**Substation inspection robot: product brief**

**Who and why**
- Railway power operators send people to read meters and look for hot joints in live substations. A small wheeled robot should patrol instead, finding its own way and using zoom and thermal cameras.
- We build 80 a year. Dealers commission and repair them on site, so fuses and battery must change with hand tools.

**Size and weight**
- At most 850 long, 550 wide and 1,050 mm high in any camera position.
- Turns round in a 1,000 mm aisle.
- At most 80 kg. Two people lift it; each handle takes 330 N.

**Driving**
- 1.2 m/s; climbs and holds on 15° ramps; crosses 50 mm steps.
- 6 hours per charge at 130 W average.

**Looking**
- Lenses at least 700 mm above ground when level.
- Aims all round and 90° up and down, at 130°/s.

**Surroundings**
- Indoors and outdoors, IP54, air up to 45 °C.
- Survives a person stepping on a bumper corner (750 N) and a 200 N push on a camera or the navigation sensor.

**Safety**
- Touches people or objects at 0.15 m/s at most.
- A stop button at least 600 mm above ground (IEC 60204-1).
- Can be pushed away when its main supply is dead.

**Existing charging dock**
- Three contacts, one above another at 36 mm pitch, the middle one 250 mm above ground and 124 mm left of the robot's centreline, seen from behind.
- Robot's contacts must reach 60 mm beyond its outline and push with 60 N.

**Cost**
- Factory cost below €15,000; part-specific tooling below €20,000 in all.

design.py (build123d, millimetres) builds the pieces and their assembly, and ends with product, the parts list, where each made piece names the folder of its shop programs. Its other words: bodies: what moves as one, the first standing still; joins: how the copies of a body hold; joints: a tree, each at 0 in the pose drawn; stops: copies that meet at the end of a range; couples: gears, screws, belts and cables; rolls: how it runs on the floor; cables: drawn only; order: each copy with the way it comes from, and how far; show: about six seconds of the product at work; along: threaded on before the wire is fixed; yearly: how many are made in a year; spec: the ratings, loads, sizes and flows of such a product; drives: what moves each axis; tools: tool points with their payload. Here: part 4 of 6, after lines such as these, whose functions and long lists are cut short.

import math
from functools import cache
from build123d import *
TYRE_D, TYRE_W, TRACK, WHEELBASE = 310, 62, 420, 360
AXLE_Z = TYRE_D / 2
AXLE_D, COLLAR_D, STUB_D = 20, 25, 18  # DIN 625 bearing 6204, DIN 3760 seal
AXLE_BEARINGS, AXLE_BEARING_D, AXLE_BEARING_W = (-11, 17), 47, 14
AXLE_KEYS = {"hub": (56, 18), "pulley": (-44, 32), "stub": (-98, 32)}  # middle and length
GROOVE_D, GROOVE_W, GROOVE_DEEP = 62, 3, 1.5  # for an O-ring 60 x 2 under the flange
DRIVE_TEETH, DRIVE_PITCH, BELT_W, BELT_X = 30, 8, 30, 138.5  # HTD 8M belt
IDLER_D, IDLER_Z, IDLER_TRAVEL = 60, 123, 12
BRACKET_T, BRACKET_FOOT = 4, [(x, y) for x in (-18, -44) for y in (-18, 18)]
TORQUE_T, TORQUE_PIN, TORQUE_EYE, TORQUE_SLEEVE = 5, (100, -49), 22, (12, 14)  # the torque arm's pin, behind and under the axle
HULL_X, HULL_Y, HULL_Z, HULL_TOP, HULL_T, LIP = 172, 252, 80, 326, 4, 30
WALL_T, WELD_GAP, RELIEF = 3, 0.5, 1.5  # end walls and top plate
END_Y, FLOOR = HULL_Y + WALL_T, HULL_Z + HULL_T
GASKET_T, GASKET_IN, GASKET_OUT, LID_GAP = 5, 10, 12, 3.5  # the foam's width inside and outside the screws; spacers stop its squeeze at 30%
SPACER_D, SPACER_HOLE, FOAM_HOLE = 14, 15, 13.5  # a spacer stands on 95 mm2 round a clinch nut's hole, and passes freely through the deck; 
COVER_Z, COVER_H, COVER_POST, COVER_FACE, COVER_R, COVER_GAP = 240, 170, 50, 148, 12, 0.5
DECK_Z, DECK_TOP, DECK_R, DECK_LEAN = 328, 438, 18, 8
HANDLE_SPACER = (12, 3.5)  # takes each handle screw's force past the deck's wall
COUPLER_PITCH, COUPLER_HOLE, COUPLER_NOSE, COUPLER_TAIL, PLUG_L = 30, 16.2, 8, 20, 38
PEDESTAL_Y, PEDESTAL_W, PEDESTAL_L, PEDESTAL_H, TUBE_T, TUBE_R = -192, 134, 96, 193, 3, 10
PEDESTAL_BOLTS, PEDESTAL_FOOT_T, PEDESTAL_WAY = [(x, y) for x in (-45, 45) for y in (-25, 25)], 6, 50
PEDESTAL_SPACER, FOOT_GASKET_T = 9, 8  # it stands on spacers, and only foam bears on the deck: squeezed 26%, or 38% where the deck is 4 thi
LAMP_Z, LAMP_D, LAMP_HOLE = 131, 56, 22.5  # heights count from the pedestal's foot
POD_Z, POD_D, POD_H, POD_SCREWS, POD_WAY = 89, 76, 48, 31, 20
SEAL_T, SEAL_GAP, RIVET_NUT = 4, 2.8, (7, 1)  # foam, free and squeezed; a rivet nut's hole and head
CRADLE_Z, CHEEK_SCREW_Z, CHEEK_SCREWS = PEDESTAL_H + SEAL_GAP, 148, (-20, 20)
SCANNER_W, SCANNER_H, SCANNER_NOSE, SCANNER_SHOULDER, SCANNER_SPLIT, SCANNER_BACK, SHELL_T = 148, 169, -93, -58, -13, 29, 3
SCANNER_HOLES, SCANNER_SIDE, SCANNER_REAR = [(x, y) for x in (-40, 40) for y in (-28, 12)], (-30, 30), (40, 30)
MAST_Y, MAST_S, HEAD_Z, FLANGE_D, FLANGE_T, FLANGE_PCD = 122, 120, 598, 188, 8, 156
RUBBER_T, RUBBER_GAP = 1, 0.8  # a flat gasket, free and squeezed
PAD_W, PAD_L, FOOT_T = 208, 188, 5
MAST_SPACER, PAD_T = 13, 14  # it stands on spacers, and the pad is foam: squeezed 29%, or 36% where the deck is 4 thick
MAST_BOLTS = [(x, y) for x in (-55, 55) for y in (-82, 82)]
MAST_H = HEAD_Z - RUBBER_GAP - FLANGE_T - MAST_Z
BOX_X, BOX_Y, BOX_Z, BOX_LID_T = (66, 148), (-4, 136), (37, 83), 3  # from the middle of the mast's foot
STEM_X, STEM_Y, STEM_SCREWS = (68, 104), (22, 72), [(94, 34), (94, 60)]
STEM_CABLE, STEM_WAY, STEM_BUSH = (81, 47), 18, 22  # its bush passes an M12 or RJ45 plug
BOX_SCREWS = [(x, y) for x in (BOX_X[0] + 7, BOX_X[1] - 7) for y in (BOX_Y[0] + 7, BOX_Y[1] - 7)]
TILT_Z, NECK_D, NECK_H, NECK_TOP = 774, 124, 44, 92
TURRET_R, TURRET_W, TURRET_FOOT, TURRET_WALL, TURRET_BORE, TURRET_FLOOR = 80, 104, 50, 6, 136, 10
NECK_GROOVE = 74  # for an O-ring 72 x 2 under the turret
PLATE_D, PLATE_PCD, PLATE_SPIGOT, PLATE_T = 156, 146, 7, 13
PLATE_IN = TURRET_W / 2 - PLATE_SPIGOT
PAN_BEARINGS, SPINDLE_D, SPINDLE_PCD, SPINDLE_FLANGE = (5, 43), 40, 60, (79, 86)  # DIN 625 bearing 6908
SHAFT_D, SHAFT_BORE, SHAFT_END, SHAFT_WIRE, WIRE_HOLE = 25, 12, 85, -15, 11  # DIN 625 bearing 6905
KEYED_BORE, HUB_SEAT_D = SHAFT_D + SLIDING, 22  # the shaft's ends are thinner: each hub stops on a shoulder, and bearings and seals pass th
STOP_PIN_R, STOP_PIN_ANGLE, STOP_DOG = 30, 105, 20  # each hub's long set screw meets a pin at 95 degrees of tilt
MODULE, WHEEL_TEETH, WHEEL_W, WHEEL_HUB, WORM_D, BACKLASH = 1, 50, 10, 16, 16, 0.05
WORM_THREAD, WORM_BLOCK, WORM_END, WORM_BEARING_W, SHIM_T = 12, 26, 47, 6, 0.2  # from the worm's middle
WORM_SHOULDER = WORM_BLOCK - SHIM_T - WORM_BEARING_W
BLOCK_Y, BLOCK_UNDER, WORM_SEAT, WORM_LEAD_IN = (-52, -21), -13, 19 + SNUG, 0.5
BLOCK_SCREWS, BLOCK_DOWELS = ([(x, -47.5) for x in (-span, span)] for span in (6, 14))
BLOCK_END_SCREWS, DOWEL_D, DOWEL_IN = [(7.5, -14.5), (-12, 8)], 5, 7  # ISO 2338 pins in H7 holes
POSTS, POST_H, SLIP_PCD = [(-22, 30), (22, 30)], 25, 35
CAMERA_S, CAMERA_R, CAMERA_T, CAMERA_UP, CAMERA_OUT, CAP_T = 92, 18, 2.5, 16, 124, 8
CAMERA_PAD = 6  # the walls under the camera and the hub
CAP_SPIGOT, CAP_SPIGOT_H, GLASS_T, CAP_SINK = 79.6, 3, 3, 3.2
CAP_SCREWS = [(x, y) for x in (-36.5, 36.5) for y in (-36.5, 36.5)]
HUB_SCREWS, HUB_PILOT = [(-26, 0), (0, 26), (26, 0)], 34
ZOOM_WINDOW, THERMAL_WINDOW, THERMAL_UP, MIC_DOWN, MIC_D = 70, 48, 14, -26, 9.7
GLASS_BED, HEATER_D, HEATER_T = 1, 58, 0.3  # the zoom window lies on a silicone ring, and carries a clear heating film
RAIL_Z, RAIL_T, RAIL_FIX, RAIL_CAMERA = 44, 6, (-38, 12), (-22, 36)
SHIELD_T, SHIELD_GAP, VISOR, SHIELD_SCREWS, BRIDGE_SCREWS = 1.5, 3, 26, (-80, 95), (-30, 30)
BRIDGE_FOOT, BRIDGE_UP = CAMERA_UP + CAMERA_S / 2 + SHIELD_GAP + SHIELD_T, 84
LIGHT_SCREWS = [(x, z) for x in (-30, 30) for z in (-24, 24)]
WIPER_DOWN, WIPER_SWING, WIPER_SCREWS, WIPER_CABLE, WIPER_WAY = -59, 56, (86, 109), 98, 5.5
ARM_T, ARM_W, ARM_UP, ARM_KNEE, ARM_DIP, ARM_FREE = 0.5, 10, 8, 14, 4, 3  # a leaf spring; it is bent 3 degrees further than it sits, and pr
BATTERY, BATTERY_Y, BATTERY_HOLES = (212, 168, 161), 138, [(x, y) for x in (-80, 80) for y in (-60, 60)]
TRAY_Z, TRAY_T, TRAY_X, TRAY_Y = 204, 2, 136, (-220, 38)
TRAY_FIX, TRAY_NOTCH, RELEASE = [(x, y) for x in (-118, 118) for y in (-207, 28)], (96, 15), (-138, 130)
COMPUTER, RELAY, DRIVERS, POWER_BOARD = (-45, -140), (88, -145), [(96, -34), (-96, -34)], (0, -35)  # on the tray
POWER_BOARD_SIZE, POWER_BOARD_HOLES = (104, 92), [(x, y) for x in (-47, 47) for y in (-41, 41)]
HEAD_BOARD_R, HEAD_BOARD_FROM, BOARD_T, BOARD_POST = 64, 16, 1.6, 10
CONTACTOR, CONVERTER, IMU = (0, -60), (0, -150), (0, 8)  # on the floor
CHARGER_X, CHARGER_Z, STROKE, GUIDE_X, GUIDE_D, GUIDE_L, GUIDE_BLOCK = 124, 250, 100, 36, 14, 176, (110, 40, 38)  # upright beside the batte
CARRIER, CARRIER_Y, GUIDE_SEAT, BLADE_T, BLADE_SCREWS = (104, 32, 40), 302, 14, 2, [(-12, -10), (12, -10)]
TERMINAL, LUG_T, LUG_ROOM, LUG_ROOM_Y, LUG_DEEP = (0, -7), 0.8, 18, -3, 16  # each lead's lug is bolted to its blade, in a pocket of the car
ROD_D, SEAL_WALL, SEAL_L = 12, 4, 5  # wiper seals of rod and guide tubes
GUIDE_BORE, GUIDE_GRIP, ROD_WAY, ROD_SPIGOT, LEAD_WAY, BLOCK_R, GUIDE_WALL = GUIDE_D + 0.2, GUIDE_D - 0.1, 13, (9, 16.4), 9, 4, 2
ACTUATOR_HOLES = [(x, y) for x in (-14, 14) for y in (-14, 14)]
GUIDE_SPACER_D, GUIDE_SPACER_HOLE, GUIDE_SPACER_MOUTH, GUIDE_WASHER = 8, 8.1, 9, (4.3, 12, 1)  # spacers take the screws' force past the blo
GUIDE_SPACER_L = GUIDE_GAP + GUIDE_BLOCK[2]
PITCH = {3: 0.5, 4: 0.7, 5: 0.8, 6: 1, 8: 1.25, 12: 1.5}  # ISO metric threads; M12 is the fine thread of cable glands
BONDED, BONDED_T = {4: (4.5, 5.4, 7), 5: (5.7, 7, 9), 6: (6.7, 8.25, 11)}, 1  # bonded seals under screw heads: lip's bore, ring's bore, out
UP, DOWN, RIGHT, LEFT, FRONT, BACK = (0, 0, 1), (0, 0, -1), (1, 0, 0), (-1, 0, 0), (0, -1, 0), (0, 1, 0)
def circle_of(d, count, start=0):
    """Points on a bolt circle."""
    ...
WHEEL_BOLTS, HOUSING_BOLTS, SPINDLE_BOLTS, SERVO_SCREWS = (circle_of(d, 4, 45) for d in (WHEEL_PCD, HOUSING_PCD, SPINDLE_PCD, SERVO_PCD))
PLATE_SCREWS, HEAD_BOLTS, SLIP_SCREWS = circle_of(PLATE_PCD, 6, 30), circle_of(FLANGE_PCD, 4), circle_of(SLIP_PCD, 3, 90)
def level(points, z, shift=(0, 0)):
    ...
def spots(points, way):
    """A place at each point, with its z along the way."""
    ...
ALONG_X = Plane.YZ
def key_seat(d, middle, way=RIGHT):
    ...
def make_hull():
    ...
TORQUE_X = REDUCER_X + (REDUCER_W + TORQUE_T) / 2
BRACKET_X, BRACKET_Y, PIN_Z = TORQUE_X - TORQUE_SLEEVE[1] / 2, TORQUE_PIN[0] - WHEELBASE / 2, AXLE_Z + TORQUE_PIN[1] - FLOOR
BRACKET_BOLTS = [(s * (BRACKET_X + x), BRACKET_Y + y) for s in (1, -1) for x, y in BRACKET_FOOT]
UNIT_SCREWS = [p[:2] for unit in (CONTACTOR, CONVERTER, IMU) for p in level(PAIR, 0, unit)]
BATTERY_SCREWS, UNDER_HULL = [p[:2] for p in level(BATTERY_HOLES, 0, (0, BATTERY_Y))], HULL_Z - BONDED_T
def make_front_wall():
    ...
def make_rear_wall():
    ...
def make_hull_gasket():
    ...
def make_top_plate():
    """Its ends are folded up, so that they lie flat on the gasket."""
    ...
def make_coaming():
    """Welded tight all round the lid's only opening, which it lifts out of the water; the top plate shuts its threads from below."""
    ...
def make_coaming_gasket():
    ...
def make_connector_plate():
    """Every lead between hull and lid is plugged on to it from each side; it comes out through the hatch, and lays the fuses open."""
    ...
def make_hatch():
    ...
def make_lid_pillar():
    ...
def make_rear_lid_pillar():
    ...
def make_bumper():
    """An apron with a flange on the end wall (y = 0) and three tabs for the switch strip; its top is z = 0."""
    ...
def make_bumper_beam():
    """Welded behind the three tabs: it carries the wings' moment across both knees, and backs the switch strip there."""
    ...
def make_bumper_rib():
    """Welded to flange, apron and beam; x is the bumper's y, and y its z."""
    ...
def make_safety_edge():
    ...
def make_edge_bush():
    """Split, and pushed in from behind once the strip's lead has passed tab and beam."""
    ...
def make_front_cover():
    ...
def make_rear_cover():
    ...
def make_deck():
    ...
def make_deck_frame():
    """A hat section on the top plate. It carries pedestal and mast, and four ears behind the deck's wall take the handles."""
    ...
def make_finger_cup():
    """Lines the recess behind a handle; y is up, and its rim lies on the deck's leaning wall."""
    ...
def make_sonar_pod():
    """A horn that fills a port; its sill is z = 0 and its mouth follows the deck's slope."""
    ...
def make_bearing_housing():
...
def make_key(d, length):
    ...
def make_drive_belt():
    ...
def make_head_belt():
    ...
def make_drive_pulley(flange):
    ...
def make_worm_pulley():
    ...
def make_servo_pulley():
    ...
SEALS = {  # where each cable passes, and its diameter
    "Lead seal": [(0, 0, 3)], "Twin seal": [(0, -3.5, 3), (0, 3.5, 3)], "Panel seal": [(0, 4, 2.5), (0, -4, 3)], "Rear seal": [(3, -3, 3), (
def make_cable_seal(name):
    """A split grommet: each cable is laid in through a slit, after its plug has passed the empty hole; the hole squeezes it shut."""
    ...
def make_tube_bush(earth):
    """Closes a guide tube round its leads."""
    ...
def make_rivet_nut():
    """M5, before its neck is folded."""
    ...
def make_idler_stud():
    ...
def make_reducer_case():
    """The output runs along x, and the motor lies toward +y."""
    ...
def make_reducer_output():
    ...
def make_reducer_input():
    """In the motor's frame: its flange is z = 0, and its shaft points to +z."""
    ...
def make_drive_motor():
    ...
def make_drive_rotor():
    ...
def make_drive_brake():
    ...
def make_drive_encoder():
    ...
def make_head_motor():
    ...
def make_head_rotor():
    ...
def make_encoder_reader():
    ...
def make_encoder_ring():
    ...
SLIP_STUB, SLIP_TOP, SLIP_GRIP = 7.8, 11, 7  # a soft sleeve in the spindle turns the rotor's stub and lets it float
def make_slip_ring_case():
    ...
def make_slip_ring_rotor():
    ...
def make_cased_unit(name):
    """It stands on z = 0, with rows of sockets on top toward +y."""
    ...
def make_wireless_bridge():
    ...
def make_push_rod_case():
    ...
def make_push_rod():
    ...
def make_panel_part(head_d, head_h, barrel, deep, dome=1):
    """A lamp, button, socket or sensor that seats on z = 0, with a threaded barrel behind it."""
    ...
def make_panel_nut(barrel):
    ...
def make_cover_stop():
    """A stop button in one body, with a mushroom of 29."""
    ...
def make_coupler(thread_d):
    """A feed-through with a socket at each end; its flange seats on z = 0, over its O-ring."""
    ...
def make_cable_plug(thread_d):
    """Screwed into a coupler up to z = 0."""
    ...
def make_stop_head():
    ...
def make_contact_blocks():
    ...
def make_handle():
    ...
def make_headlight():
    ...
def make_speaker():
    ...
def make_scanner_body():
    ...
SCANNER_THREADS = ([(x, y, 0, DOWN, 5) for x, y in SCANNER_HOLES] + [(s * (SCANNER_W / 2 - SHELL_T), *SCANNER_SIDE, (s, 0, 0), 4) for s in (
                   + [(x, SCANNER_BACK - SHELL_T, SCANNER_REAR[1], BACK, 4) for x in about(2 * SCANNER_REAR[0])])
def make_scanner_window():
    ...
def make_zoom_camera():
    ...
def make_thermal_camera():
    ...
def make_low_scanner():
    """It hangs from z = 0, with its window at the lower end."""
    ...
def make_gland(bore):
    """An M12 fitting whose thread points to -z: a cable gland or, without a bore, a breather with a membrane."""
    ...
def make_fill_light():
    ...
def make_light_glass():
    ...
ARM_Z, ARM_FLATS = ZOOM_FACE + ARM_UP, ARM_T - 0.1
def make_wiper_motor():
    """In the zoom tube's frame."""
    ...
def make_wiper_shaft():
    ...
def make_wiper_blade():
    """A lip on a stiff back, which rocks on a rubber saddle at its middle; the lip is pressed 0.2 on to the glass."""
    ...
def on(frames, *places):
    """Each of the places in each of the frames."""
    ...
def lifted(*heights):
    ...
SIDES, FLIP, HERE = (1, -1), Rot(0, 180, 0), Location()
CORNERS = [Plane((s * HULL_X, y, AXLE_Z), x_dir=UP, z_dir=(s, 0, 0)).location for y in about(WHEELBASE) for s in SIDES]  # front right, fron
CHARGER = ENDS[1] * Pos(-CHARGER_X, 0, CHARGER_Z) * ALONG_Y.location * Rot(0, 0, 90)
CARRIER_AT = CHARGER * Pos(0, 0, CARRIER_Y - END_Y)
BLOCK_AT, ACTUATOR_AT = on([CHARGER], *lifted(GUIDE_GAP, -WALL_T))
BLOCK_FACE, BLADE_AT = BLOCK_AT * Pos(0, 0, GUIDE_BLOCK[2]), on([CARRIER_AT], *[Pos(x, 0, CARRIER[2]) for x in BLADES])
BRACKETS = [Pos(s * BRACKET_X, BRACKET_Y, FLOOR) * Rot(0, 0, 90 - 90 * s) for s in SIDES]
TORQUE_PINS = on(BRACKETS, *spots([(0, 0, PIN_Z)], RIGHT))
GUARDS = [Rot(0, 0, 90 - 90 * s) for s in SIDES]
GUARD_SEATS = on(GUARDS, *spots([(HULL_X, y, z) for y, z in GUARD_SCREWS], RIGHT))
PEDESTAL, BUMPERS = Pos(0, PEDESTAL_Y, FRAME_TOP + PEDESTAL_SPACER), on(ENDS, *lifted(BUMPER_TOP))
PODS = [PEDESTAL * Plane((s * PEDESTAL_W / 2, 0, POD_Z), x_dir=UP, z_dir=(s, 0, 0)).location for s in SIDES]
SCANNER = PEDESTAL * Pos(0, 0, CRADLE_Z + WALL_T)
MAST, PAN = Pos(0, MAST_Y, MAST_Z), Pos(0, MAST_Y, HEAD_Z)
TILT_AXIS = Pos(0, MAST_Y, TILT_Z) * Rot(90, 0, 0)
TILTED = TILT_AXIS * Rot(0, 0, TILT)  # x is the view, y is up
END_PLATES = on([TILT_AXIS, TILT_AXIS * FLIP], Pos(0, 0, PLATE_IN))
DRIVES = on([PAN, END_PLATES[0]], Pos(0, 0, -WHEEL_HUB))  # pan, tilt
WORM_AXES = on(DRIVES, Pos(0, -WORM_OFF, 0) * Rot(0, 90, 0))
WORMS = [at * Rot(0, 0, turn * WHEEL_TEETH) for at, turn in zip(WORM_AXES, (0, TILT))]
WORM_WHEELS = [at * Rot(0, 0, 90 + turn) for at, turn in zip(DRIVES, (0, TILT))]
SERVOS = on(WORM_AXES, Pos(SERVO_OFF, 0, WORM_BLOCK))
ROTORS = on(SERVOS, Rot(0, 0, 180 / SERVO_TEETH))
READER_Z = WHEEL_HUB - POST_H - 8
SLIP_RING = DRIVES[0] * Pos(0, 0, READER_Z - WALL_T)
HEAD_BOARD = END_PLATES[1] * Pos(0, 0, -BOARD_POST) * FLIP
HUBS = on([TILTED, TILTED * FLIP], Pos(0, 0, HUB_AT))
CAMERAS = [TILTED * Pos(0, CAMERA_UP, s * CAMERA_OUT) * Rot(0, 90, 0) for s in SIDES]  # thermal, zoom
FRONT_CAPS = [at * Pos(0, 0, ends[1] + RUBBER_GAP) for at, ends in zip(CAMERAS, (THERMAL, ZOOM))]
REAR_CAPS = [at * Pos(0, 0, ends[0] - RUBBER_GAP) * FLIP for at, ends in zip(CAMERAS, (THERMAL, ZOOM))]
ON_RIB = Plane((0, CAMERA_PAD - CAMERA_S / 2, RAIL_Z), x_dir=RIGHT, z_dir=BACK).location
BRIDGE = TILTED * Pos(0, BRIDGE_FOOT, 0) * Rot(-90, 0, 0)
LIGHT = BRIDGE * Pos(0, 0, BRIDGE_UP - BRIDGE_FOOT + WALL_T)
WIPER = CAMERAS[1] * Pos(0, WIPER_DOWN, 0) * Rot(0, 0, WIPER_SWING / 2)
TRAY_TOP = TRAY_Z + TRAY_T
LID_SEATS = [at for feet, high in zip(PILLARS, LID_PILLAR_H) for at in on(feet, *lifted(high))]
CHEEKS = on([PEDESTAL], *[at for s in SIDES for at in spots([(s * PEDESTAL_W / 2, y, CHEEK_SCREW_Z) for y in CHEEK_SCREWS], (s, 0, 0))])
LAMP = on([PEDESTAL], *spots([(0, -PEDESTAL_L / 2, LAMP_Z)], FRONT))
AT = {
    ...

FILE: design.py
    "Reducer bracket": BRACKETS, "Bracket nut": on(BRACKETS, *spots(level(BRACKET_FOOT, BRACKET_T), UP), *spots([(-BRACKET_T, 0, PIN_Z)], LEFT)), "Bracket bolt": spots(level(BRACKET_BOLTS, UNDER_HULL), DOWN),
    "Torque arm": [Pos(s * TORQUE_X - TORQUE_T / 2, -WHEELBASE / 2, AXLE_Z) * ALONG_X.location for s in SIDES], "Torque sleeve": TORQUE_PINS,
    "Torque bush": on(TORQUE_PINS, *lifted(TORQUE_SLEEVE[1] / 2)), "Torque screw": on(TORQUE_PINS, *lifted(TORQUE_SLEEVE[1])),
    "Reducer screw": on(CORNERS[:2], *spots(level(REDUCER_BOLTS, TORQUE_X + TORQUE_T / 2 - HULL_X), UP)),
    # supply and control
    "Battery": [Pos(0, BATTERY_Y, FLOOR) * Rot(0, 0, 180)], "Battery screw": spots(level(BATTERY_SCREWS, UNDER_HULL), DOWN),
    "Contactor": [Pos(*CONTACTOR, FLOOR)], "Converter": [Pos(*CONVERTER, FLOOR)], "Inertial unit": [Pos(*IMU, FLOOR)],
    "Floor screw": spots(level(UNIT_SCREWS, UNDER_HULL), DOWN),
    **{f"Seal {part} M{m}": places for part in ("ring", "lip")
       for m, places in ((4, spots(level(UNIT_SCREWS, HULL_Z), DOWN)), (5, GUARD_SEATS), (6, spots(level(BRACKET_BOLTS + BATTERY_SCREWS, HULL_Z), DOWN) + LID_SEATS))},
    "Belt guard": GUARDS, "Guard screw": on(GUARD_SEATS, *lifted(BONDED_T)), "Guard nut": on(GUARD_SEATS, Pos(0, 0, -HULL_T - TRAY_T) * FLIP),
    "Tray nut": spots(level(TRAY_FIX, TRAY_Z - TRAY_T), DOWN), "Tray bolt": spots(level(TRAY_FIX, TRAY_TOP), UP),
    "Release unit": [Pos(*RELEASE, TRAY_Z) * Rot(0, 0, 180)], "Release screw": spots(level(RELEASE_SCREWS, TRAY_Z - TRAY_T), DOWN),

    "Tray": lifted(TRAY_Z), "Computer": [Pos(*COMPUTER, TRAY_TOP)], "Safety relay": [Pos(*RELAY, TRAY_TOP)], "Wheel driver": [Pos(*p, TRAY_TOP) for p in DRIVERS],
    "Tray screw": spots(level(TRAY_SCREWS, TRAY_Z), DOWN), "Board standoff": spots(level(POWER_BOARD_HOLES, TRAY_Z, POWER_BOARD), UP),
    "Power board": [Pos(*POWER_BOARD, TRAY_Z + BOARD_POST)],
    "Board screw": spots(level(POWER_BOARD_HOLES, TRAY_Z + BOARD_POST + BOARD_T, POWER_BOARD), UP) + on([HEAD_BOARD], *spots(level(POSTS, BOARD_T), UP)),
    # charging slide
    "Guide block": [BLOCK_AT], "Guide gasket": [CHARGER], "Push rod case": [ACTUATOR_AT], "Push rod": [ACTUATOR_AT], "Guide spacer": on([CHARGER], *spots(level(ACTUATOR_HOLES, 0), UP)),
    "Guide washer": on([BLOCK_FACE], *spots(level(ACTUATOR_HOLES, 0), UP)), "Guide screw": on([BLOCK_FACE], *spots(level(ACTUATOR_HOLES, GUIDE_WASHER[2]), UP)),
    "Tube wiper": on([BLOCK_FACE], *spots(level(GUIDES, 0), DOWN)), "Rod wiper": [BLOCK_FACE * FLIP],
    "Contact carrier": [CARRIER_AT], "Guide tube": on([CARRIER_AT], *spots(level(GUIDES, GUIDE_SEAT - GUIDE_L), UP)),
    "Plus bush": [CARRIER_AT * Pos(-GUIDE_X, 0, GUIDE_SEAT - GUIDE_L)], "Minus bush": [CARRIER_AT * Pos(GUIDE_X, 0, GUIDE_SEAT - GUIDE_L)],
    "Rod washer": on([CARRIER_AT], *lifted(ROD_SPIGOT[1])), "Rod screw": on([CARRIER_AT], *lifted(ROD_SPIGOT[1] + 1.6)),
    "Contact blade": BLADE_AT, "Blade lug": BLADE_AT, "Lug screw": on(BLADE_AT, Pos(*TERMINAL, BLADE_T)), "Lug nut": on(BLADE_AT, Pos(*TERMINAL, -LUG_T) * FLIP),
    "Blade screw": on([CARRIER_AT], *spots(level(CARRIER_SCREWS, CARRIER[2] + BLADE_T), UP)),
    # pedestal
    "Foot gasket": [Pos(0, PEDESTAL_Y, DECK_TOP)], "Pedestal": [PEDESTAL], "Pedestal foot": [PEDESTAL], "Pedestal bolt": on([PEDESTAL], *spots(level(PEDESTAL_BOLTS, PEDESTAL_FOOT_T), UP)), "Status lamp": LAMP,
    "Speaker pod": PODS, "Speaker": on(PODS, *lifted(20)), "Pod screw": on(PODS, *spots(level(circle_of(2 * POD_SCREWS, 2), 6), UP)),
    "Pedestal gasket": on([PEDESTAL], *lifted(PEDESTAL_H)), "Scanner cradle": on([PEDESTAL], *lifted(CRADLE_Z)),
    "Cheek nut": CHEEKS, "Cheek screw": on(CHEEKS, *lifted(RIVET_NUT[1] + WALL_T)),
    "Scanner body": [SCANNER], "Scanner window": [SCANNER], "Scanner frame": [SCANNER], "Scanner hood": [SCANNER], "Scanner screw": on([SCANNER], *spots(level(SCANNER_HOLES, -WALL_T), DOWN)),
    "Shell screw": on([SCANNER], *[spots([Vector(x, y, z) + Vector(way) * SHELL_T], way)[0] for x, y, z, way, m in SCANNER_THREADS if m == 4]),
    # mast
    "Mast pad": [Pos(0, MAST_Y, DECK_TOP)], "Mast foot": on([MAST], *lifted(-FOOT_T)), "Mast": [MAST], "Mast flange": on([MAST], *lifted(MAST_H)),
    "Mast bolt": on([MAST], *spots(level(MAST_BOLTS, 0), UP)), "Stem bush": [MAST * Pos(*STEM_CABLE, -STEM_BUSH)],
    "Radio box": [MAST], "Stem screw": on([MAST], *spots(level(STEM_SCREWS, 5), UP)),
    "Wireless bridge": [MAST * Pos(sum(BOX_X) / 2, STEM_Y[1] + 24, BOX_Z[0] + SHELL_T)], "Radio gasket": on([MAST], *lifted(BOX_Z[1])),
    "Radio lid": on([MAST], *lifted(BOX_Z[1] + RUBBER_GAP)), "Flange gasket": on([PAN], *lifted(-RUBBER_GAP)),
    "Radio screw": on([MAST], *spots(level(BOX_SCREWS, BOX_Z[1] + RUBBER_GAP + BOX_LID_T), UP)),
    # pan
    "Pan base": [PAN], "Head bolt": on([PAN], *spots(level(HEAD_BOLTS, FLANGE_T), UP)),
    "Pan bearing outer": on([PAN], *lifted(*PAN_BEARINGS)), "Pan bearing inner": on([PAN], *lifted(*PAN_BEARINGS)), "Pan spacer": on([PAN], *lifted(PAN_BEARINGS[0] + PAN_BEARING_W)),
    "Pan base circlip": on([PAN], *lifted(PAN_CLIP)), "Pan seal": [PAN * Pos(0, 0, PAN_TOP - 1) * FLIP], "Pan spindle": [PAN], "Spindle circlip": on([PAN], *lifted(PAN_BEARINGS[0] - 1.75)),
    "Spindle spacer": on([PAN], *lifted(PAN_BEARINGS[0] + PAN_BEARING_W)), "Neck seal": on([PAN], *lifted(NECK_TOP - GROOVE_DEEP / 2)),
    "Turret vent": on([Pos(0, MAST_Y, TILT_Z)], *spots([TURRET_VENT_AT], FLANK_OUT)), "Slip ring sleeve": on([SLIP_RING], *lifted(SLIP_TOP - SLIP_GRIP)),
    "Neck": [PAN], "Turret": [Pos(0, MAST_Y, TILT_Z)], "Spindle screw": on([PAN], *spots(level(SPINDLE_BOLTS, SPINDLE_FLANGE[0]), DOWN)),
    "Slip ring plate": [SLIP_RING], "Slip ring case": [SLIP_RING], "Slip ring rotor": [SLIP_RING], "Slip ring screw": on([SLIP_RING], *spots(level(SLIP_SCREWS, -2.5), DOWN)),
    # the two worm drives
    "Worm wheel": WORM_WHEELS, "Wheel set screw": on(WORM_WHEELS, *spots([(KEY_TOP + 5, 0, WHEEL_GRUB)], RIGHT)),
    "Head key": [PAN * key_seat(SHAFT_D, -WHEEL_KEY, BACK), TILTED * key_seat(*SHAFT_KEYS[0][:2], BACK)], "Camera key": [TILTED * key_seat(d, z, BACK) for d, z, _ in SHAFT_KEYS[1:]],
    "Shaft circlip": on(DRIVES, *lifted(-WHEEL_W / 2 - 1.2)) + on([TILT_AXIS], *lifted(-PLATE_IN)),
    "Worm housing": DRIVES, "Drive screw": on(DRIVES, *spots(level(BLOCK_SCREWS, BLOCK_UNDER), DOWN)), "Worm": WORMS,
    **{f"Worm bearing {ring}": on(WORM_AXES, *lifted(SHIM_T - WORM_BLOCK, WORM_SHOULDER)) for ring in ("outer", "inner")},
    "Worm shim": on(WORM_AXES, *lifted(-WORM_BLOCK, WORM_BLOCK - SHIM_T)), "Drive dowel": on(DRIVES, *spots(level(BLOCK_DOWELS, WHEEL_HUB + DOWEL_IN - 0.5), DOWN)),
    "Ring set screw": on(DRIVES, *spots([(SHAFT_D / 2 + 5, 0, READER_Z + 5)], RIGHT)), "Stop pin": on(END_PLATES, *spots(level(STOP_PINS, PLATE_T - DOWEL_IN + 0.5), UP)),
    "Worm keeper": on(WORM_AXES, *lifted(-WORM_BLOCK - WALL_T)), "Servo plate": on(WORM_AXES, *lifted(WORM_BLOCK)),
    "Keeper screw": on(WORM_AXES, *spots(level(BLOCK_END_SCREWS, -WORM_BLOCK - WALL_T), DOWN), *spots(level(BLOCK_END_SCREWS, WORM_BLOCK + WALL_T), UP)),
    "Head motor": SERVOS, "Head rotor": ROTORS, "Servo screw": on(SERVOS, *spots(level(SERVO_SCREWS, WALL_T), UP)),
    "Worm pulley": on(WORMS, *lifted(WORM_BLOCK + 4)), "Worm set screw": on(WORMS, *spots([(8.5, 0, WORM_BLOCK + 7.5)], RIGHT)),
    "Servo pulley": on(ROTORS, *lifted(5)), "Servo set screw": on(ROTORS, *spots([(6, 0, 8)], RIGHT)), "Head belt": on(WORM_AXES, *lifted(WORM_BLOCK + 15.5)),
    "Encoder ring": on(DRIVES, *lifted(READER_Z + 1)), "Encoder reader": on(DRIVES, *lifted(READER_Z)), "Encoder post": on(DRIVES, *spots(level(POSTS, WHEEL_HUB), DOWN)),
    "Pan encoder screw": on([SLIP_RING], *spots(level(POSTS, 0), DOWN)), "Tilt encoder screw": on(DRIVES[1:], *spots(level(POSTS, READER_Z), DOWN)),
    # tilt
    "End plate": END_PLATES, "Plate seal": on(END_PLATES, *lifted(3.65)), "Plate screw": on(END_PLATES, *spots(level(PLATE_SCREWS, PLATE_T), UP)),
    "Tilt bearing outer": END_PLATES, "Tilt bearing inner": END_PLATES, "Tilt seal": on(END_PLATES, Pos(0, 0, 16.3) * FLIP), "Tilt shaft": [TILTED],
    "Shaft bush": on([TILTED], *spots([(0, SHAFT_BORE / 2, SHAFT_WIRE)], BACK)),
    "Head board": [HEAD_BOARD], "Head board post": on(END_PLATES[1:], *spots(level(POSTS, 0), DOWN)),
    "Camera hub": HUBS, "Hub seal": on(HUBS, *lifted((HUB_ENDS[1] + HUB_SEATS[1][1]) / 2)), "Hub set screw": on(HUBS, *spots([(0, -HUB_SEAT_D / 2 - STOP_DOG, HUB_GRUB)], FRONT)), "Camera hub screw": on(HUBS, *spots(level(HUB_SCREWS, HUB_FLANGE), DOWN)),
    "Thermal tube": CAMERAS[:1], "Zoom tube": CAMERAS[1:], "Thermal cap": FRONT_CAPS[:1], "Zoom cap": FRONT_CAPS[1:], "Rear cap": REAR_CAPS,
    "Cap gasket": on(FRONT_CAPS + REAR_CAPS, *lifted(-RUBBER_GAP)), "Cap screw": on(FRONT_CAPS + REAR_CAPS, *spots(level(CAP_SCREWS, CAP_T - CAP_SINK), UP)),
    "Thermal window": [FRONT_CAPS[0] * Pos(0, THERMAL_UP, CAP_T - GLASS_T)], "Zoom window": [FRONT_CAPS[1] * Pos(0, 0, CAP_T - GLASS_T)], "Microphone": [FRONT_CAPS[0] * Pos(0, MIC_DOWN, 2.5)],
    "Breather": on(REAR_CAPS[:1], *lifted(CAP_T)), "Light gland": on(REAR_CAPS[1:], *lifted(CAP_T)),
    "Camera rail": on(CAMERAS, ON_RIB), "Thermal camera": CAMERAS[:1], "Zoom camera": CAMERAS[1:],
    "Window ring": on(FRONT_CAPS[1:], *lifted(CAP_T - GLASS_T - GLASS_BED)), "Heater": on(FRONT_CAPS[1:], *lifted(CAP_T - GLASS_T - HEATER_T)),
    "Wiper bush": on(CAMERAS[1:], *spots([(0, CAMERA_PAD - CAMERA_S / 2, WIPER_CABLE)], FRONT)),
    "Core screw": on(on(CAMERAS, ON_RIB), *spots([(0, -z, 0) for z in RAIL_CAMERA], DOWN)), "Rail screw": on(CAMERAS, *spots([(0, -CAMERA_S / 2, RAIL_Z + z) for z in RAIL_FIX], FRONT)),
    "Thermal shield": CAMERAS[:1], "Zoom shield": CAMERAS[1:], "Shield screw": on(CAMERAS, *spots([(0, BRIDGE_FOOT - CAMERA_UP, z) for z in SHIELD_SCREWS], BACK)),
    "Bridge": [BRIDGE], "Bridge screw": on(CAMERAS, *spots([(0, BRIDGE_FOOT - CAMERA_UP + WALL_T, z) for z in BRIDGE_SCREWS], BACK)),
    "Fill light": [LIGHT], "Fill light glass": [LIGHT], "Light screw": on([LIGHT], *spots(level(LIGHT_SCREWS, -WALL_T), DOWN)),
    "Wiper motor": CAMERAS[1:], "Wiper shaft": [WIPER], "Wiper arm": on([WIPER], *lifted(ARM_Z)), "Wiper blade": on([WIPER], *lifted(ARM_Z)), "Arm screw": on([WIPER], *lifted(ARM_Z + ARM_T)),
    "Wiper screw": on(CAMERAS[1:], *spots([(0, -CAMERA_S / 2 - 20, z) for z in WIPER_SCREWS], FRONT)),
}


def placed(name, piece):
    return [at * piece for at in AT[name]]


if __name__ == "__main__":
    assembly = Compound(children=[
        *placed("Hull", make_hull()),  # Hull
        *placed("Front wall", make_front_wall()),  # Front wall
        *placed("Rear wall", make_rear_wall()),  # Rear wall
        *placed("Lid nut", make_clinch_nut(6)),  # Lid nut
        *placed("Bumper nut", make_clinch_nut(6)),  # Bumper nut
        *placed("Post nut", make_clinch_nut(5)),  # Post nut
        *placed("Lead seal", make_cable_seal("Lead seal")),  # Lead seal
        *placed("Twin seal", make_cable_seal("Twin seal")),  # Twin seal
        *placed("Panel seal", make_cable_seal("Panel seal")),  # Panel seal
        *placed("Rear seal", make_cable_seal("Rear seal")),  # Rear seal
        *placed("Vent plug", make_gland(0)),  # Vent plug
        *placed("Vent nut", make_panel_nut(12)),  # Vent nut
        *placed("Drain plug", make_gland(0)),  # Drain plug
        *placed("Hull gasket", make_hull_gasket()),  # Hull gasket
        *placed("Lid spacer", make_sleeve(6.4, SPACER_D, LID_GAP)),  # Lid spacer
        *placed("Top plate", make_top_plate()),  # Top plate
        *placed("Deck frame", make_deck_frame()),  # Deck frame
        *placed("Lid pillar", make_lid_pillar()),  # Lid pillar
        *placed("Rear lid pillar", make_rear_lid_pillar()),  # Rear lid pillar
        *placed("Frame nut", make_clinch_nut(6)),  # Frame nut
        *placed("Handle nut", make_clinch_nut(5)),  # Handle nut
        *placed("Lid screw", make_screw("ISO4762", 6, 80)),  # Lid screw
        *placed("Rear lid screw", make_screw("ISO4762", 6, 110)),  # Rear lid screw
        *placed("Coaming", make_coaming()),  # Coaming
        *placed("Coaming gasket", make_coaming_gasket()),  # Coaming gasket
        *placed("Connector plate", make_connector_plate()),  # Connector plate
        *placed("Coaming screw", make_screw("ISO4762", 5, 10)),  # Coaming screw
        *placed("Network coupler", make_coupler(12)),  # Network coupler
        *placed("Loom coupler", make_coupler(16)),  # Loom coupler
        *placed("Coupler nut", make_panel_nut(16)),  # Coupler nut
        *placed("Network plug", make_cable_plug(12)),  # Network plug
        *placed("Loom plug", make_cable_plug(16)),  # Loom plug
        *placed("Hatch", make_hatch()),  # Hatch
        *placed("Hatch nut", make_clinch_nut(5)),  # Hatch nut
        *placed("Hatch screw", make_screw("ISO7380", 5, 12)),  # Hatch screw
        *placed("Bumper", make_bumper()),  # Bumper
        *placed("Bumper beam", make_bumper_beam()),  # Bumper beam
        *placed("Bumper rib", make_bumper_rib()),  # Bumper rib
        *placed("Low scanner", make_low_scanner()),  # Low scanner
        *placed("Low scanner screw", make_screw("ISO7380", 4, 10)),  # Low scanner screw
        *placed("Safety edge", make_safety_edge()),  # Safety edge
        *placed("Edge bush", make_edge_bush()),  # Edge bush
        *placed("Bumper screw", make_screw("ISO7380", 6, 12)),  # Bumper screw
        *placed("Front cover", make_front_cover()),  # Front cover
        *placed("Rear cover", make_rear_cover()),  # Rear cover
        *placed("Cover post", make_standoff(5, 8, COVER_POST, 8)),  # Cover post
        *placed("Cover screw", make_screw("ISO7380", 5, 12)),  # Cover screw
        *placed("Power button", make_panel_part(22, 2, 19, 30)),  # Power button
        *placed("Power button nut", make_panel_nut(19)),  # Power button nut
        *placed("Cover stop", make_cover_stop()),  # Cover stop
        *placed("Service socket", make_panel_part(20, 8, 16, 20)),  # Service socket
        *placed("Small panel nut", make_panel_nut(16)),  # Small panel nut
        *placed("Stop button", make_panel_part(29.5, 11, 22, 13)),  # Stop button
        *placed("Stop button head", make_stop_head()),  # Stop button head
        *placed("Stop button contacts", make_contact_blocks()),  # Stop button contacts
        *placed("Main switch", make_panel_part(29.5, 14, 22, 42)),  # Main switch
        *placed("Release button", make_panel_part(26, 3, 22, 30)),  # Release button
        *placed("Large panel nut", make_panel_nut(22)),  # Large panel nut
        *placed("Deck", make_deck()),  # Deck
        *placed("Sonar pod", make_sonar_pod()),  # Sonar pod
        *placed("Finger cup", make_finger_cup()),  # Finger cup
        *placed("Front sonar", make_sleeve(0, 12.1, 10)),  # Front sonar
        *placed("Side sonar", make_panel_part(25, 6, 18, 18, 3)),  # Side sonar
        *placed("Rear sonar", make_panel_part(25, 6, 18, 18, 3)),  # Rear sonar
        *placed("Sonar nut", make_panel_nut(18)),  # Sonar nut
        *placed("Antenna", make_panel_part(16, 80, 12, 14, 7)),  # Antenna
        *placed("Antenna nut", make_panel_nut(12)),  # Antenna nut
        *placed("Headlight", make_headlight()),  # Headlight
        *placed("Handle", make_handle()),  # Handle
        *placed("Handle spacer", make_sleeve(5.3, *HANDLE_SPACER)),  # Handle spacer
        *placed("Handle screw", make_screw("ISO7380", 5, 16)),  # Handle screw
        *placed("Pedestal spacer", make_sleeve(6.4, SPACER_D, PEDESTAL_SPACER)),  # Pedestal spacer
        *placed("Mast spacer", make_sleeve(6.4, SPACER_D, MAST_SPACER)),  # Mast spacer
        *placed("Bearing housing", make_bearing_housing()),  # Bearing housing
        *placed("Housing seal", make_o_ring(GROOVE_D - 2, 2)),  # Housing seal
        *placed("Housing screw", make_screw("ISO4762", 6, 20)),  # Housing screw
        *placed("Housing nut", make_clinch_nut(6)),  # Housing nut
        *placed("Axle bearing outer", make_outer_ring(AXLE_D, AXLE_BEARING_D, AXLE_BEARING_W)),  # Axle bearing outer
        *placed("Axle bearing inner", make_inner_ring(AXLE_D, AXLE_BEARING_D, AXLE_BEARING_W)),  # Axle bearing inner
        *placed("Axle spacer", make_axle_spacer()),  # Axle spacer
        *placed("Housing circlip", make_circlip(49.5, 1.75, 4.4, True)),  # Housing circlip
        *placed("Axle seal", make_shaft_seal(COLLAR_D, AXLE_BEARING_D, 7)),  # Axle seal
        *placed("Front axle", make_front_axle()),  # Front axle
        *placed("Rear axle", make_rear_axle()),  # Rear axle
        *placed("Axle circlip", make_circlip(19, 1.2, 2.6)),  # Axle circlip
        *placed("Hub key", make_key(AXLE_D, AXLE_KEYS["hub"][1])),  # Hub key
        *placed("Pulley key", make_key(AXLE_D, AXLE_KEYS["pulley"][1])),  # Pulley key
        *placed("Reducer key", make_key(STUB_D, AXLE_KEYS["stub"][1])),  # Reducer key
        *placed("Stub spacer", make_stub_spacer()),  # Stub spacer
        *placed("Reducer plug", make_reducer_plug()),  # Reducer plug
        *placed("Stub screw", make_screw("ISO4762", 6, 30)),  # Stub screw
        *placed("Drive pulley", make_drive_pulley(83)),  # Drive pulley
        *placed("Rear pulley", make_drive_pulley(0)),  # Rear pulley
        *placed("Pulley set screw", make_set_screw(6, 10)),  # Pulley set screw
        *placed("Wheel hub", make_wheel_hub()),  # Wheel hub
        *placed("Hub washer", make_sleeve(8.4, 30, 2.5)),  # Hub washer
        *placed("Hub screw", make_screw("ISO7380", 8, 20)),  # Hub screw
        *placed("Rim", make_rim()),  # Rim
        *placed("Tyre", make_tyre()),  # Tyre
        *placed("Wheel bolt", make_screw("ISO7380", 8, 20)),  # Wheel bolt
        *placed("Drive belt", make_drive_belt()),  # Drive belt
        *placed("Idler stud", make_idler_stud()),  # Idler stud
        *placed("Idler roller", make_sleeve(16.1, IDLER_D, BELT_W + 4)),  # Idler roller
        *placed("Idler washer", make_sleeve(8.4, 30, 2.5)),  # Idler washer
        *placed("Idler screw", make_screw("ISO7380", 8, 20)),  # Idler screw
        *placed("Reducer case", make_reducer_case()),  # Reducer case
        *placed("Reducer output", make_reducer_output()),  # Reducer output
        *placed("Reducer input", make_reducer_input()),  # Reducer input
        *placed("Drive motor", make_drive_motor()),  # Drive motor
        *placed("Drive rotor", make_drive_rotor()),  # Drive rotor
        *placed("Drive brake", make_drive_brake()),  # Drive brake
        *placed("Drive encoder", make_drive_encoder()),  # Drive encoder
        *placed("Motor screw", make_screw("ISO4762", 5, 16)),  # Motor screw
        *placed("Reducer bracket", make_reducer_bracket()),  # Reducer bracket
        *placed("Bracket nut", make_clinch_nut(6)),  # Bracket nut
        *placed("Bracket bolt", make_screw("ISO7380", 6, 16)),  # Bracket bolt
        *placed("Reducer screw", make_hexagon_bolt(5, 8, 3.5, 16)),  # Reducer screw
        *placed("Torque arm", make_torque_arm()),  # Torque arm
        *placed("Torque bush", make_torque_bush()),  # Torque bush
        *placed("Torque sleeve", make_sleeve(6.4, *TORQUE_SLEEVE)),  # Torque sleeve
        *placed("Torque screw", make_screw("ISO4762", 6, 25)),  # Torque screw
        *placed("Battery", make_cased_unit("Battery")),  # Battery
        *placed("Battery screw", make_screw("ISO7380", 6, 16)),  # Battery screw
        *placed("Contactor", make_cased_unit("Contactor")),  # Contactor
        *placed("Safety relay", make_cased_unit("Safety relay")),  # Safety relay
        *placed("Inertial unit", make_cased_unit("Inertial unit")),  # Inertial unit
        *placed("Release unit", make_cased_unit("Release unit")),  # Release unit
        *placed("Release screw", make_screw("ISO7380", 4, 10)),  # Release screw
        *placed("Floor screw", make_screw("ISO7380", 4, 12)),  # Floor screw
        *placed("Seal ring M4", make_sleeve(*BONDED[4][1:], BONDED_T)),  # Seal ring M4
        *placed("Seal lip M4", make_seal_lip(4)),  # Seal lip M4
        *placed("Seal ring M5", make_sleeve(*BONDED[5][1:], BONDED_T)),  # Seal ring M5
        *placed("Seal lip M5", make_seal_lip(5)),  # Seal lip M5
        *placed("Seal ring M6", make_sleeve(*BONDED[6][1:], BONDED_T)),  # Seal ring M6
        *placed("Seal lip M6", make_seal_lip(6)),  # Seal lip M6
        *placed("Belt guard", make_belt_guard()),  # Belt guard
        *placed("Guard nut", make_clinch_nut(5)),  # Guard nut
        *placed("Guard screw", make_screw("ISO7380", 5, 12)),  # Guard screw
        *placed("Tray nut", make_clinch_nut(5)),  # Tray nut
        *placed("Tray bolt", make_screw("ISO7380", 5, 8)),  # Tray bolt
        *placed("Tray", make_tray()),  # Tray
        *placed("Computer", make_cased_unit("Computer")),  # Computer
        *placed("Converter", make_cased_unit("Converter")),  # Converter
        *placed("Wheel driver", make_cased_unit("Wheel driver")),  # Wheel driver
        *placed("Tray screw", make_screw("ISO7380", 4, 10)),  # Tray screw
        *placed("Board standoff", make_sleeve(3, 4.2, BOARD_POST)),  # Board standoff
        *placed("Power board", make_power_board()),  # Power board
        *placed("Board screw", make_screw("ISO4762", 3, 6)),  # Board screw
        *placed("Guide block", make_guide_block()),  # Guide block
        *placed("Guide gasket", make_guide_gasket()),  # Guide gasket
        *placed("Tube wiper", make_shaft_seal(GUIDE_D, GUIDE_D + 2 * SEAL_WALL, SEAL_L)),  # Tube wiper
        *placed("Rod wiper", make_shaft_seal(ROD_D, ROD_D + 2 * SEAL_WALL, SEAL_L)),  # Rod wiper
        *placed("Push rod case", make_push_rod_case()),  # Push rod case
        *placed("Push rod", make_push_rod()),  # Push rod
        *placed("Guide spacer", make_sleeve(4.3, GUIDE_SPACER_D, GUIDE_SPACER_L)),  # Guide spacer
        *placed("Guide washer", make_sleeve(*GUIDE_WASHER)),  # Guide washer
        *placed("Guide screw", make_screw("ISO4762", 4, 50)),  # Guide screw
        *placed("Contact carrier", make_contact_carrier()),  # Contact carrier
        *placed("Guide tube", make_guide_tube()),  # Guide tube
        *placed("Plus bush", make_tube_bush(False)),  # Plus bush
        *placed("Minus bush", make_tube_bush(True)),  # Minus bush
        *placed("Rod washer", make_sleeve(6.4, 12, 1.6)),  # Rod washer
        *placed("Rod screw", make_screw("ISO4762", 6, 16)),  # Rod screw
        *placed("Contact blade", make_contact_blade()),  # Contact blade
        *placed("Blade lug", make_lug()),  # Blade lug
        *placed("Lug screw", make_screw("ISO7380", 4, 10)),  # Lug screw
        *placed("Lug nut", make_lock_nut()),  # Lug nut
        *placed("Blade screw", make_tapping_screw()),  # Blade screw
        *placed("Pedestal", make_pedestal()),  # Pedestal
        *placed("Pedestal foot", make_pedestal_foot()),  # Pedestal foot
        *placed("Foot gasket", make_foot_gasket()),  # Foot gasket
        *placed("Pedestal bolt", make_screw("ISO4762", 6, 25)),  # Pedestal bolt

        *placed("Status lamp", make_panel_part(LAMP_D, 22, 22, 30, 19)),  # Status lamp
        *placed("Speaker pod", make_speaker_pod()),  # Speaker pod
        *placed("Speaker", make_speaker()),  # Speaker
        *placed("Pod screw", make_screw("ISO4762", 3, 10)),  # Pod screw
        *placed("Pedestal gasket", make_pedestal_gasket()),  # Pedestal gasket
        *placed("Scanner cradle", make_scanner_cradle()),  # Scanner cradle
        *placed("Cheek nut", make_rivet_nut()),  # Cheek nut
        *placed("Cheek screw", make_screw("ISO7380", 5, 16)),  # Cheek screw
        *placed("Scanner body", make_scanner_body()),  # Scanner body
        *placed("Scanner window", make_scanner_window()),  # Scanner window
        *placed("Scanner frame", make_scanner_frame()),  # Scanner frame
        *placed("Scanner hood", make_scanner_hood()),  # Scanner hood
        *placed("Scanner screw", make_screw("ISO7380", 5, 12)),  # Scanner screw
        *placed("Shell screw", make_screw("ISO7380", 4, 10)),  # Shell screw
        *placed("Mast pad", make_mast_pad()),  # Mast pad
        *placed("Mast foot", make_mast_foot()),  # Mast foot
        *placed("Mast", make_mast()),  # Mast
        *placed("Mast flange", make_mast_flange()),  # Mast flange
        *placed("Flange gasket", make_flange_gasket()),  # Flange gasket
        *placed("Mast bolt", make_screw("ISO4762", 6, 30)),  # Mast bolt
        *placed("Stem bush", make_sleeve(STEM_WAY - 2, STEM_WAY - 0.2, STEM_BUSH)),  # Stem bush
        *placed("Radio box", make_radio_box()),  # Radio box
        *placed("Stem screw", make_screw("ISO4762", 4, 10)),  # Stem screw
        *placed("Wireless bridge", make_wireless_bridge()),  # Wireless bridge
        *placed("Radio gasket", make_radio_gasket()),  # Radio gasket
        *placed("Radio lid", make_radio_lid()),  # Radio lid
        *placed("Radio screw", make_tapping_screw()),  # Radio screw
        *placed("Pan base", make_pan_base()),  # Pan base
        *placed("Head bolt", make_screw("ISO4762", 8, 16)),  # Head bolt
        *placed("Pan bearing outer", make_outer_ring(SPINDLE_D, PAN_BEARING_D, PAN_BEARING_W)),  # Pan bearing outer
        *placed("Pan bearing inner", make_inner_ring(SPINDLE_D, PAN_BEARING_D, PAN_BEARING_W)),  # Pan bearing inner
        *placed("Pan spacer", make_pan_spacer()),  # Pan spacer
        *placed("Spindle spacer", make_spindle_spacer()),  # Spindle spacer
        *placed("Pan base circlip", make_circlip(65, 2, 5.5, True)),  # Pan base circlip
        *placed("Pan seal", make_shaft_seal(45, PAN_BEARING_D, 8)),  # Pan seal
        *placed("Pan spindle", make_pan_spindle()),  # Pan spindle
        *placed("Spindle circlip", make_circlip(37.5, 1.75, 4.4)),  # Spindle circlip
        *placed("Neck", make_neck()),  # Neck
        *placed("Neck seal", make_o_ring(NECK_GROOVE - 2, 2)),  # Neck seal
        *placed("Turret", make_turret()),  # Turret
        *placed("Turret vent", make_gland(0)),  # Turret vent
        *placed("Spindle screw", make_screw("ISO4762", 5, 20)),  # Spindle screw
        *placed("Slip ring plate", make_slip_ring_plate()),  # Slip ring plate
        *placed("Slip ring case", make_slip_ring_case()),  # Slip ring case
        *placed("Slip ring rotor", make_slip_ring_rotor()),  # Slip ring rotor
        *placed("Slip ring sleeve", make_sleeve(SLIP_STUB - 0.3, SHAFT_BORE + 0.3, SLIP_GRIP)),  # Slip ring sleeve
        *placed("Slip ring screw", make_screw("ISO7380", 3, 6)),  # Slip ring screw
        *placed("Worm wheel", make_worm_wheel()),  # Worm wheel
        *placed("Head key", make_key(SHAFT_D, HEAD_KEY_L)),  # Head key
        *placed("Wheel set screw", make_set_screw(5, 5)),  # Wheel set screw
        *placed("Camera key", make_key(HUB_SEAT_D, CAMERA_KEY_L)),  # Camera key
        *placed("Shaft circlip", make_circlip(23.9, 1.2, 3)),  # Shaft circlip
        *placed("Worm housing", make_worm_housing()),  # Worm housing
        *placed("Drive screw", make_screw("ISO4762", 4, 35)),  # Drive screw
        *placed("Drive dowel", make_dowel(40)),  # Drive dowel
        *placed("Worm", make_worm()),  # Worm
        *placed("Worm bearing outer", make_worm_outer_ring()),  # Worm bearing outer
        *placed("Worm bearing inner", make_worm_inner_ring()),  # Worm bearing inner
        *placed("Worm shim", make_sleeve(13, 19, SHIM_T)),  # Worm shim
        *placed("Worm keeper", make_worm_keeper()),  # Worm keeper
        *placed("Servo plate", make_servo_plate()),  # Servo plate
        *placed("Keeper screw", make_screw("ISO7380", 3, 8)),  # Keeper screw
        *placed("Head motor", make_head_motor()),  # Head motor
        *placed("Head rotor", make_head_rotor()),  # Head rotor
        *placed("Servo screw", make_screw("ISO7380", 3, 8)),  # Servo screw
        *placed("Worm pulley", make_worm_pulley()),  # Worm pulley
        *placed("Worm set screw", make_set_screw(4, 5)),  # Worm set screw
        *placed("Servo pulley", make_servo_pulley()),  # Servo pulley
        *placed("Servo set screw", make_set_screw(3, 4)),  # Servo set screw
        *placed("Head belt", make_head_belt()),  # Head belt
        *placed("Encoder ring", make_encoder_ring()),  # Encoder ring
        *placed("Ring set screw", make_set_screw(3, 5)),  # Ring set screw
        *placed("Encoder reader", make_encoder_reader()),  # Encoder reader
        *placed("Encoder post", make_standoff(3, 5.5, POST_H, 6)),  # Encoder post
        *placed("Pan encoder screw", make_screw("ISO4762", 3, 16)),  # Pan encoder screw
        *placed("Tilt encoder screw", make_screw("ISO4762", 3, 12)),  # Tilt encoder screw
        *placed("End plate", make_end_plate()),  # End plate
        *placed("Plate seal", make_o_ring(TURRET_BORE - 4, 2.5)),  # Plate seal
        *placed("Plate screw", make_screw("ISO7380", 4, 12)),  # Plate screw
        *placed("Stop pin", make_dowel(20)),  # Stop pin
        *placed("Tilt bearing outer", make_outer_ring(SHAFT_D, 42, 9)),  # Tilt bearing outer
        *placed("Tilt bearing inner", make_inner_ring(SHAFT_D, 42, 9)),  # Tilt bearing inner
        *placed("Tilt seal", make_shaft_seal(SHAFT_D, 37, 7)),  # Tilt seal
        *placed("Tilt shaft", make_tilt_shaft()),  # Tilt shaft
        *placed("Shaft bush", make_sleeve(9, WIRE_HOLE - 0.1, 6.4)),  # Shaft bush
        *placed("Head board", make_head_board()),  # Head board
        *placed("Head board post", make_standoff(3, 5.5, BOARD_POST, 6)),  # Head board post
        *placed("Camera hub", make_camera_hub()),  # Camera hub
        *placed("Hub seal", make_o_ring(HUB_SEAT_D, 2)),  # Hub seal
        *placed("Hub set screw", make_set_screw(5, STOP_DOG)),  # Hub set screw
        *placed("Camera hub screw", make_screw("ISO10642", 4, 10)),  # Camera hub screw
        *placed("Thermal tube", make_thermal_tube()),  # Thermal tube
        *placed("Zoom tube", make_zoom_tube()),  # Zoom tube
        *placed("Thermal cap", make_thermal_cap()),  # Thermal cap
        *placed("Zoom cap", make_zoom_cap()),  # Zoom cap
        *placed("Rear cap", make_rear_cap()),  # Rear cap
        *placed("Cap gasket", make_cap_gasket()),  # Cap gasket
        *placed("Cap screw", make_screw("ISO4762", 3, 12)),  # Cap screw
        *placed("Thermal window", make_sleeve(0, THERMAL_WINDOW, GLASS_T)),  # Thermal window
        *placed("Zoom window", make_sleeve(0, ZOOM_WINDOW, GLASS_T)),  # Zoom window
        *placed("Window ring", make_window_ring()),  # Window ring
        *placed("Microphone", make_sleeve(0, MIC_D, 4.5)),  # Microphone
        *placed("Breather", make_gland(0)),  # Breather
        *placed("Light gland", make_gland(3.5)),  # Light gland
        *placed("Camera rail", make_camera_rail()),  # Camera rail
        *placed("Thermal camera", make_thermal_camera()),  # Thermal camera
        *placed("Zoom camera", make_zoom_camera()),  # Zoom camera
        *placed("Heater", make_sleeve(0, HEATER_D, HEATER_T)),  # Heater
        *placed("Core screw", make_screw("ISO10642", 4, 12)),  # Core screw
        *placed("Rail screw", make_screw("ISO7380", 4, 10)),  # Rail screw
        *placed("Thermal shield", make_thermal_shield()),  # Thermal shield
        *placed("Zoom shield", make_zoom_shield()),  # Zoom shield
        *placed("Shield screw", make_screw("ISO7380", 4, 6)),  # Shield screw
        *placed("Bridge", make_bridge()),  # Bridge
        *placed("Bridge screw", make_screw("ISO7380", 4, 10)),  # Bridge screw
        *placed("Fill light", make_fill_light()),  # Fill light
        *placed("Fill light glass", make_light_glass()),  # Fill light glass
        *placed("Light screw", make_screw("ISO7380", 4, 10)),  # Light screw
        *placed("Wiper bush", make_sleeve(2, WIPER_WAY - 0.1, CAMERA_PAD)),  # Wiper bush
        *placed("Wiper motor", make_wiper_motor()),  # Wiper motor
        *placed("Wiper shaft", make_wiper_shaft()),  # Wiper shaft
        *placed("Wiper arm", make_wiper_arm()),  # Wiper arm
        *placed("Wiper blade", make_wiper_blade()),  # Wiper blade
        *placed("Arm screw", make_screw("ISO7380", 3, 6)),  # Arm screw
        *placed("Wiper screw", make_screw("ISO4762", 4, 25)),  # Wiper screw
    ])


# ---- The product
def made(folder, material, finish):
    return {"folder": folder, "material": material, "finish": finish}


def standard(name, finish=None):
    return {"bought": name} | ({"finish": finish} if finish else {})


def stainless(name):
    """A screw or nut that stands in the weather."""
    return standard(f"{name} A2", "stainless steel")


def flake_coated(name):
    """A screw that stands in the weather, where it shows dark; its coat is to ISO 10683, for 720 hours of salt spray."""
    return standard(name, "black zinc flake")


def bought(name, grams, material, finish, *threads):
    return {"bought": name, "grams": grams, "material": material, "finish": finish} | ({"threads": list(threads)} if threads else {})


def circlip(name, grams):
    return bought(name, grams, "spring steel", "blackened steel") | {"flexible": True}


def spacer(length, m=6, outside=SPACER_D):
    """It carries a screw's clamping force past foam or plastic."""
    return bought(f"aluminium round spacer M{m} x {length}, plain, outside {outside}", round(0.0021 * (outside ** 2 - (m + 0.4) ** 2) * length, 1), BAR, "aluminium")


def coupler(name, m, grams):
    return bought(name, grams, "PA6-GF30", "black plastic", panel_thread(16, True), thread(m, (0, 0, COUPLER_NOSE), DOWN, COUPLER_NOSE - 1, pitch=1))


def cable_plug(name, m, grams):
    return bought(name, grams, "PA6-GF30", "dark grey plastic", thread(m, (0, 0, 0), DOWN, COUPLER_NOSE - 2, True, 1))


def bonded_seal(m):
    name = f"bonded seal M{m}, {BONDED[m][0]} x {BONDED[m][2]} x {BONDED_T}, nitrile, 400 bar"
    return {f"Seal ring M{m}": bought(name, round(0.009 * m * m, 2), "zinc steel", "zinc steel"), f"Seal lip M{m}": bought(name, 0.02, "rubber NBR", "black rubber")}


def thread(m, start, way, length, male=False, pitch=None):
    return {"male": male, "d": m, "pitch": pitch or PITCH[m], "from": list(start), "to": list(Vector(start) + Vector(way) * length)}


def panel_thread(m, male):
    return thread(m, (0, 0, 0), DOWN if male else UP, 12 if male else 4, male, 1)


def feet(holes, m):
    return [thread(m, p, UP, 2.5 * m) for p in level(holes, 0)]


SHEET, BAR, BLACK, DARK, WHITE = "aluminium 5052-H32", "aluminium 6061-T6", "#141418 paint", "#1a2420 paint", "#e6e4e6 paint"
DRIVE_MOTOR = "brushless servo motor 48 V 300 W, 0.95 N m at 3000 rpm, flange 60, with spring-applied brake 24 V 0.65 N m and 1024-line encoder"
REDUCER = "right-angle planetary reducer 40 to 1, 60 N m, hollow output 18"
HEAD_MOTOR = "DC servo motor 38 mm, 24 V 40 W, 0.13 N m at 3000 rpm, with encoder"
ENCODER = "magnetic ring encoder, absolute 14 bit, bore 25, 5 V"
SLIP = "capsule slip ring 22 mm, 18 ways of 2 A, with two Ethernet links"
IDLER = "belt idler roller 60 x 34 on two sealed ball bearings, M8"
PUSH_ROD = "electric linear actuator 24 V 0.4 A, 100 N, 10 mm/s, stroke 100, with end switches and position potentiometer"
WIPER_MOTOR = "sealed wiper gear motor 24 V 2 W, 0.5 N m, with park switch"
LASER = "outdoor laser scanner, 80 m, 24 V 22 W, Ethernet, with two field outputs"
FILL_LIGHT = "sealed LED fill light 24 V 10 W"
STOP = "sealed emergency stop button 22 mm, 40 mm head, twist release, 2 NC"
TORQUE_MOUNT = "centre-bonded rubber mount for a 22 hole in 5 mm plate, steel sleeve 6.4 x 12 x 14, 600 N"
WORM_BEARING = "angular contact ball bearing 719/8, 8 x 19 x 6, 25 degrees, 2 kN of static thrust"
VENT = "breather plug M12 x 1.5 with waterproof membrane"
PLUG_THREAD, PULLEY_THREAD = thread(12, (0, 0, 0), DOWN, 7, True), thread(6, (22, 0, 5.5), LEFT, 9.2)
CORE_THREADS = [thread(4, (0, CAMERA_PAD + RAIL_T - CAMERA_S / 2, RAIL_Z + z), BACK, 9) for z in RAIL_CAMERA]

PIECES = {
    "Hull": made("hull", SHEET, BLACK),
    "Front wall": made("front_wall", SHEET, BLACK),
    "Rear wall": made("rear_wall", SHEET, BLACK),
    "Lid nut": standard("CLINCH M6"),
    "Bumper nut": standard("CLINCH M6"),
    "Post nut": standard("CLINCH M5"),
    **{name: bought(f"split rubber grommet, hole 20, panel 3, for {len(cables)} leads with their plugs", 3, "rubber EPDM", "black rubber") for name, cables in SEALS.items()},
    "Hull gasket": made("hull_gasket", "foam", "black rubber"),  # closed-cell EPDM
    "Vent plug": bought(VENT, 3, "PA6", "#a8a8b0 plastic", PLUG_THREAD),
    "Vent nut": bought("lock nut M12 x 1.5", 1, "PA6", "grey plastic", thread(12, (0, 0, 0), UP, 4)),
    "Drain plug": bought("drain plug M12 x 1.5 with one-way valve", 3, "PA6", "black plastic", PLUG_THREAD),
    "Lid pillar": made("lid_pillar", BAR, BLACK),
    "Rear lid pillar": made("rear_lid_pillar", BAR, BLACK),
    "Lid spacer": spacer(LID_GAP),
    "Top plate": made("top_plate", SHEET, BLACK),
    "Deck frame": made("deck_frame", SHEET, BLACK),
    "Frame nut": standard("CLINCH M6"),
    "Handle nut": standard("CLINCH M5"),
    "Lid screw": stainless("ISO4762 M6x80"),
    "Rear lid screw": stainless("ISO4762 M6x110"),
    "Coaming": made("coaming", BAR, BLACK),
    "Coaming gasket": made("coaming_gasket", "rubber EPDM", "black rubber"),
    "Connector plate": made("connector_plate", SHEET, BLACK),
    "Coaming screw": stainless("ISO4762 M5x10"),
    "Network coupler": coupler("sealed Ethernet feed-through M12, D-coded, IP67, M16 panel thread with O-ring", 12, 9),
    "Loom coupler": coupler("sealed circular feed-through M16, 12 poles of 3 A, coded, IP67, M16 panel thread with O-ring", 16, 11),
    "Coupler nut": bought("panel nut M16 x 1", 4, "brass", "nickel", panel_thread(16, False)),
    "Network plug": cable_plug("sealed Ethernet plug M12, D-coded, IP67", 12, 9),
    "Loom plug": cable_plug("sealed circular plug M16, 12 poles of 3 A, coded, IP67", 16, 13),
    "Hatch": made("hatch", SHEET, "#f8703c paint"),
    "Hatch nut": standard("CLINCH M5"),
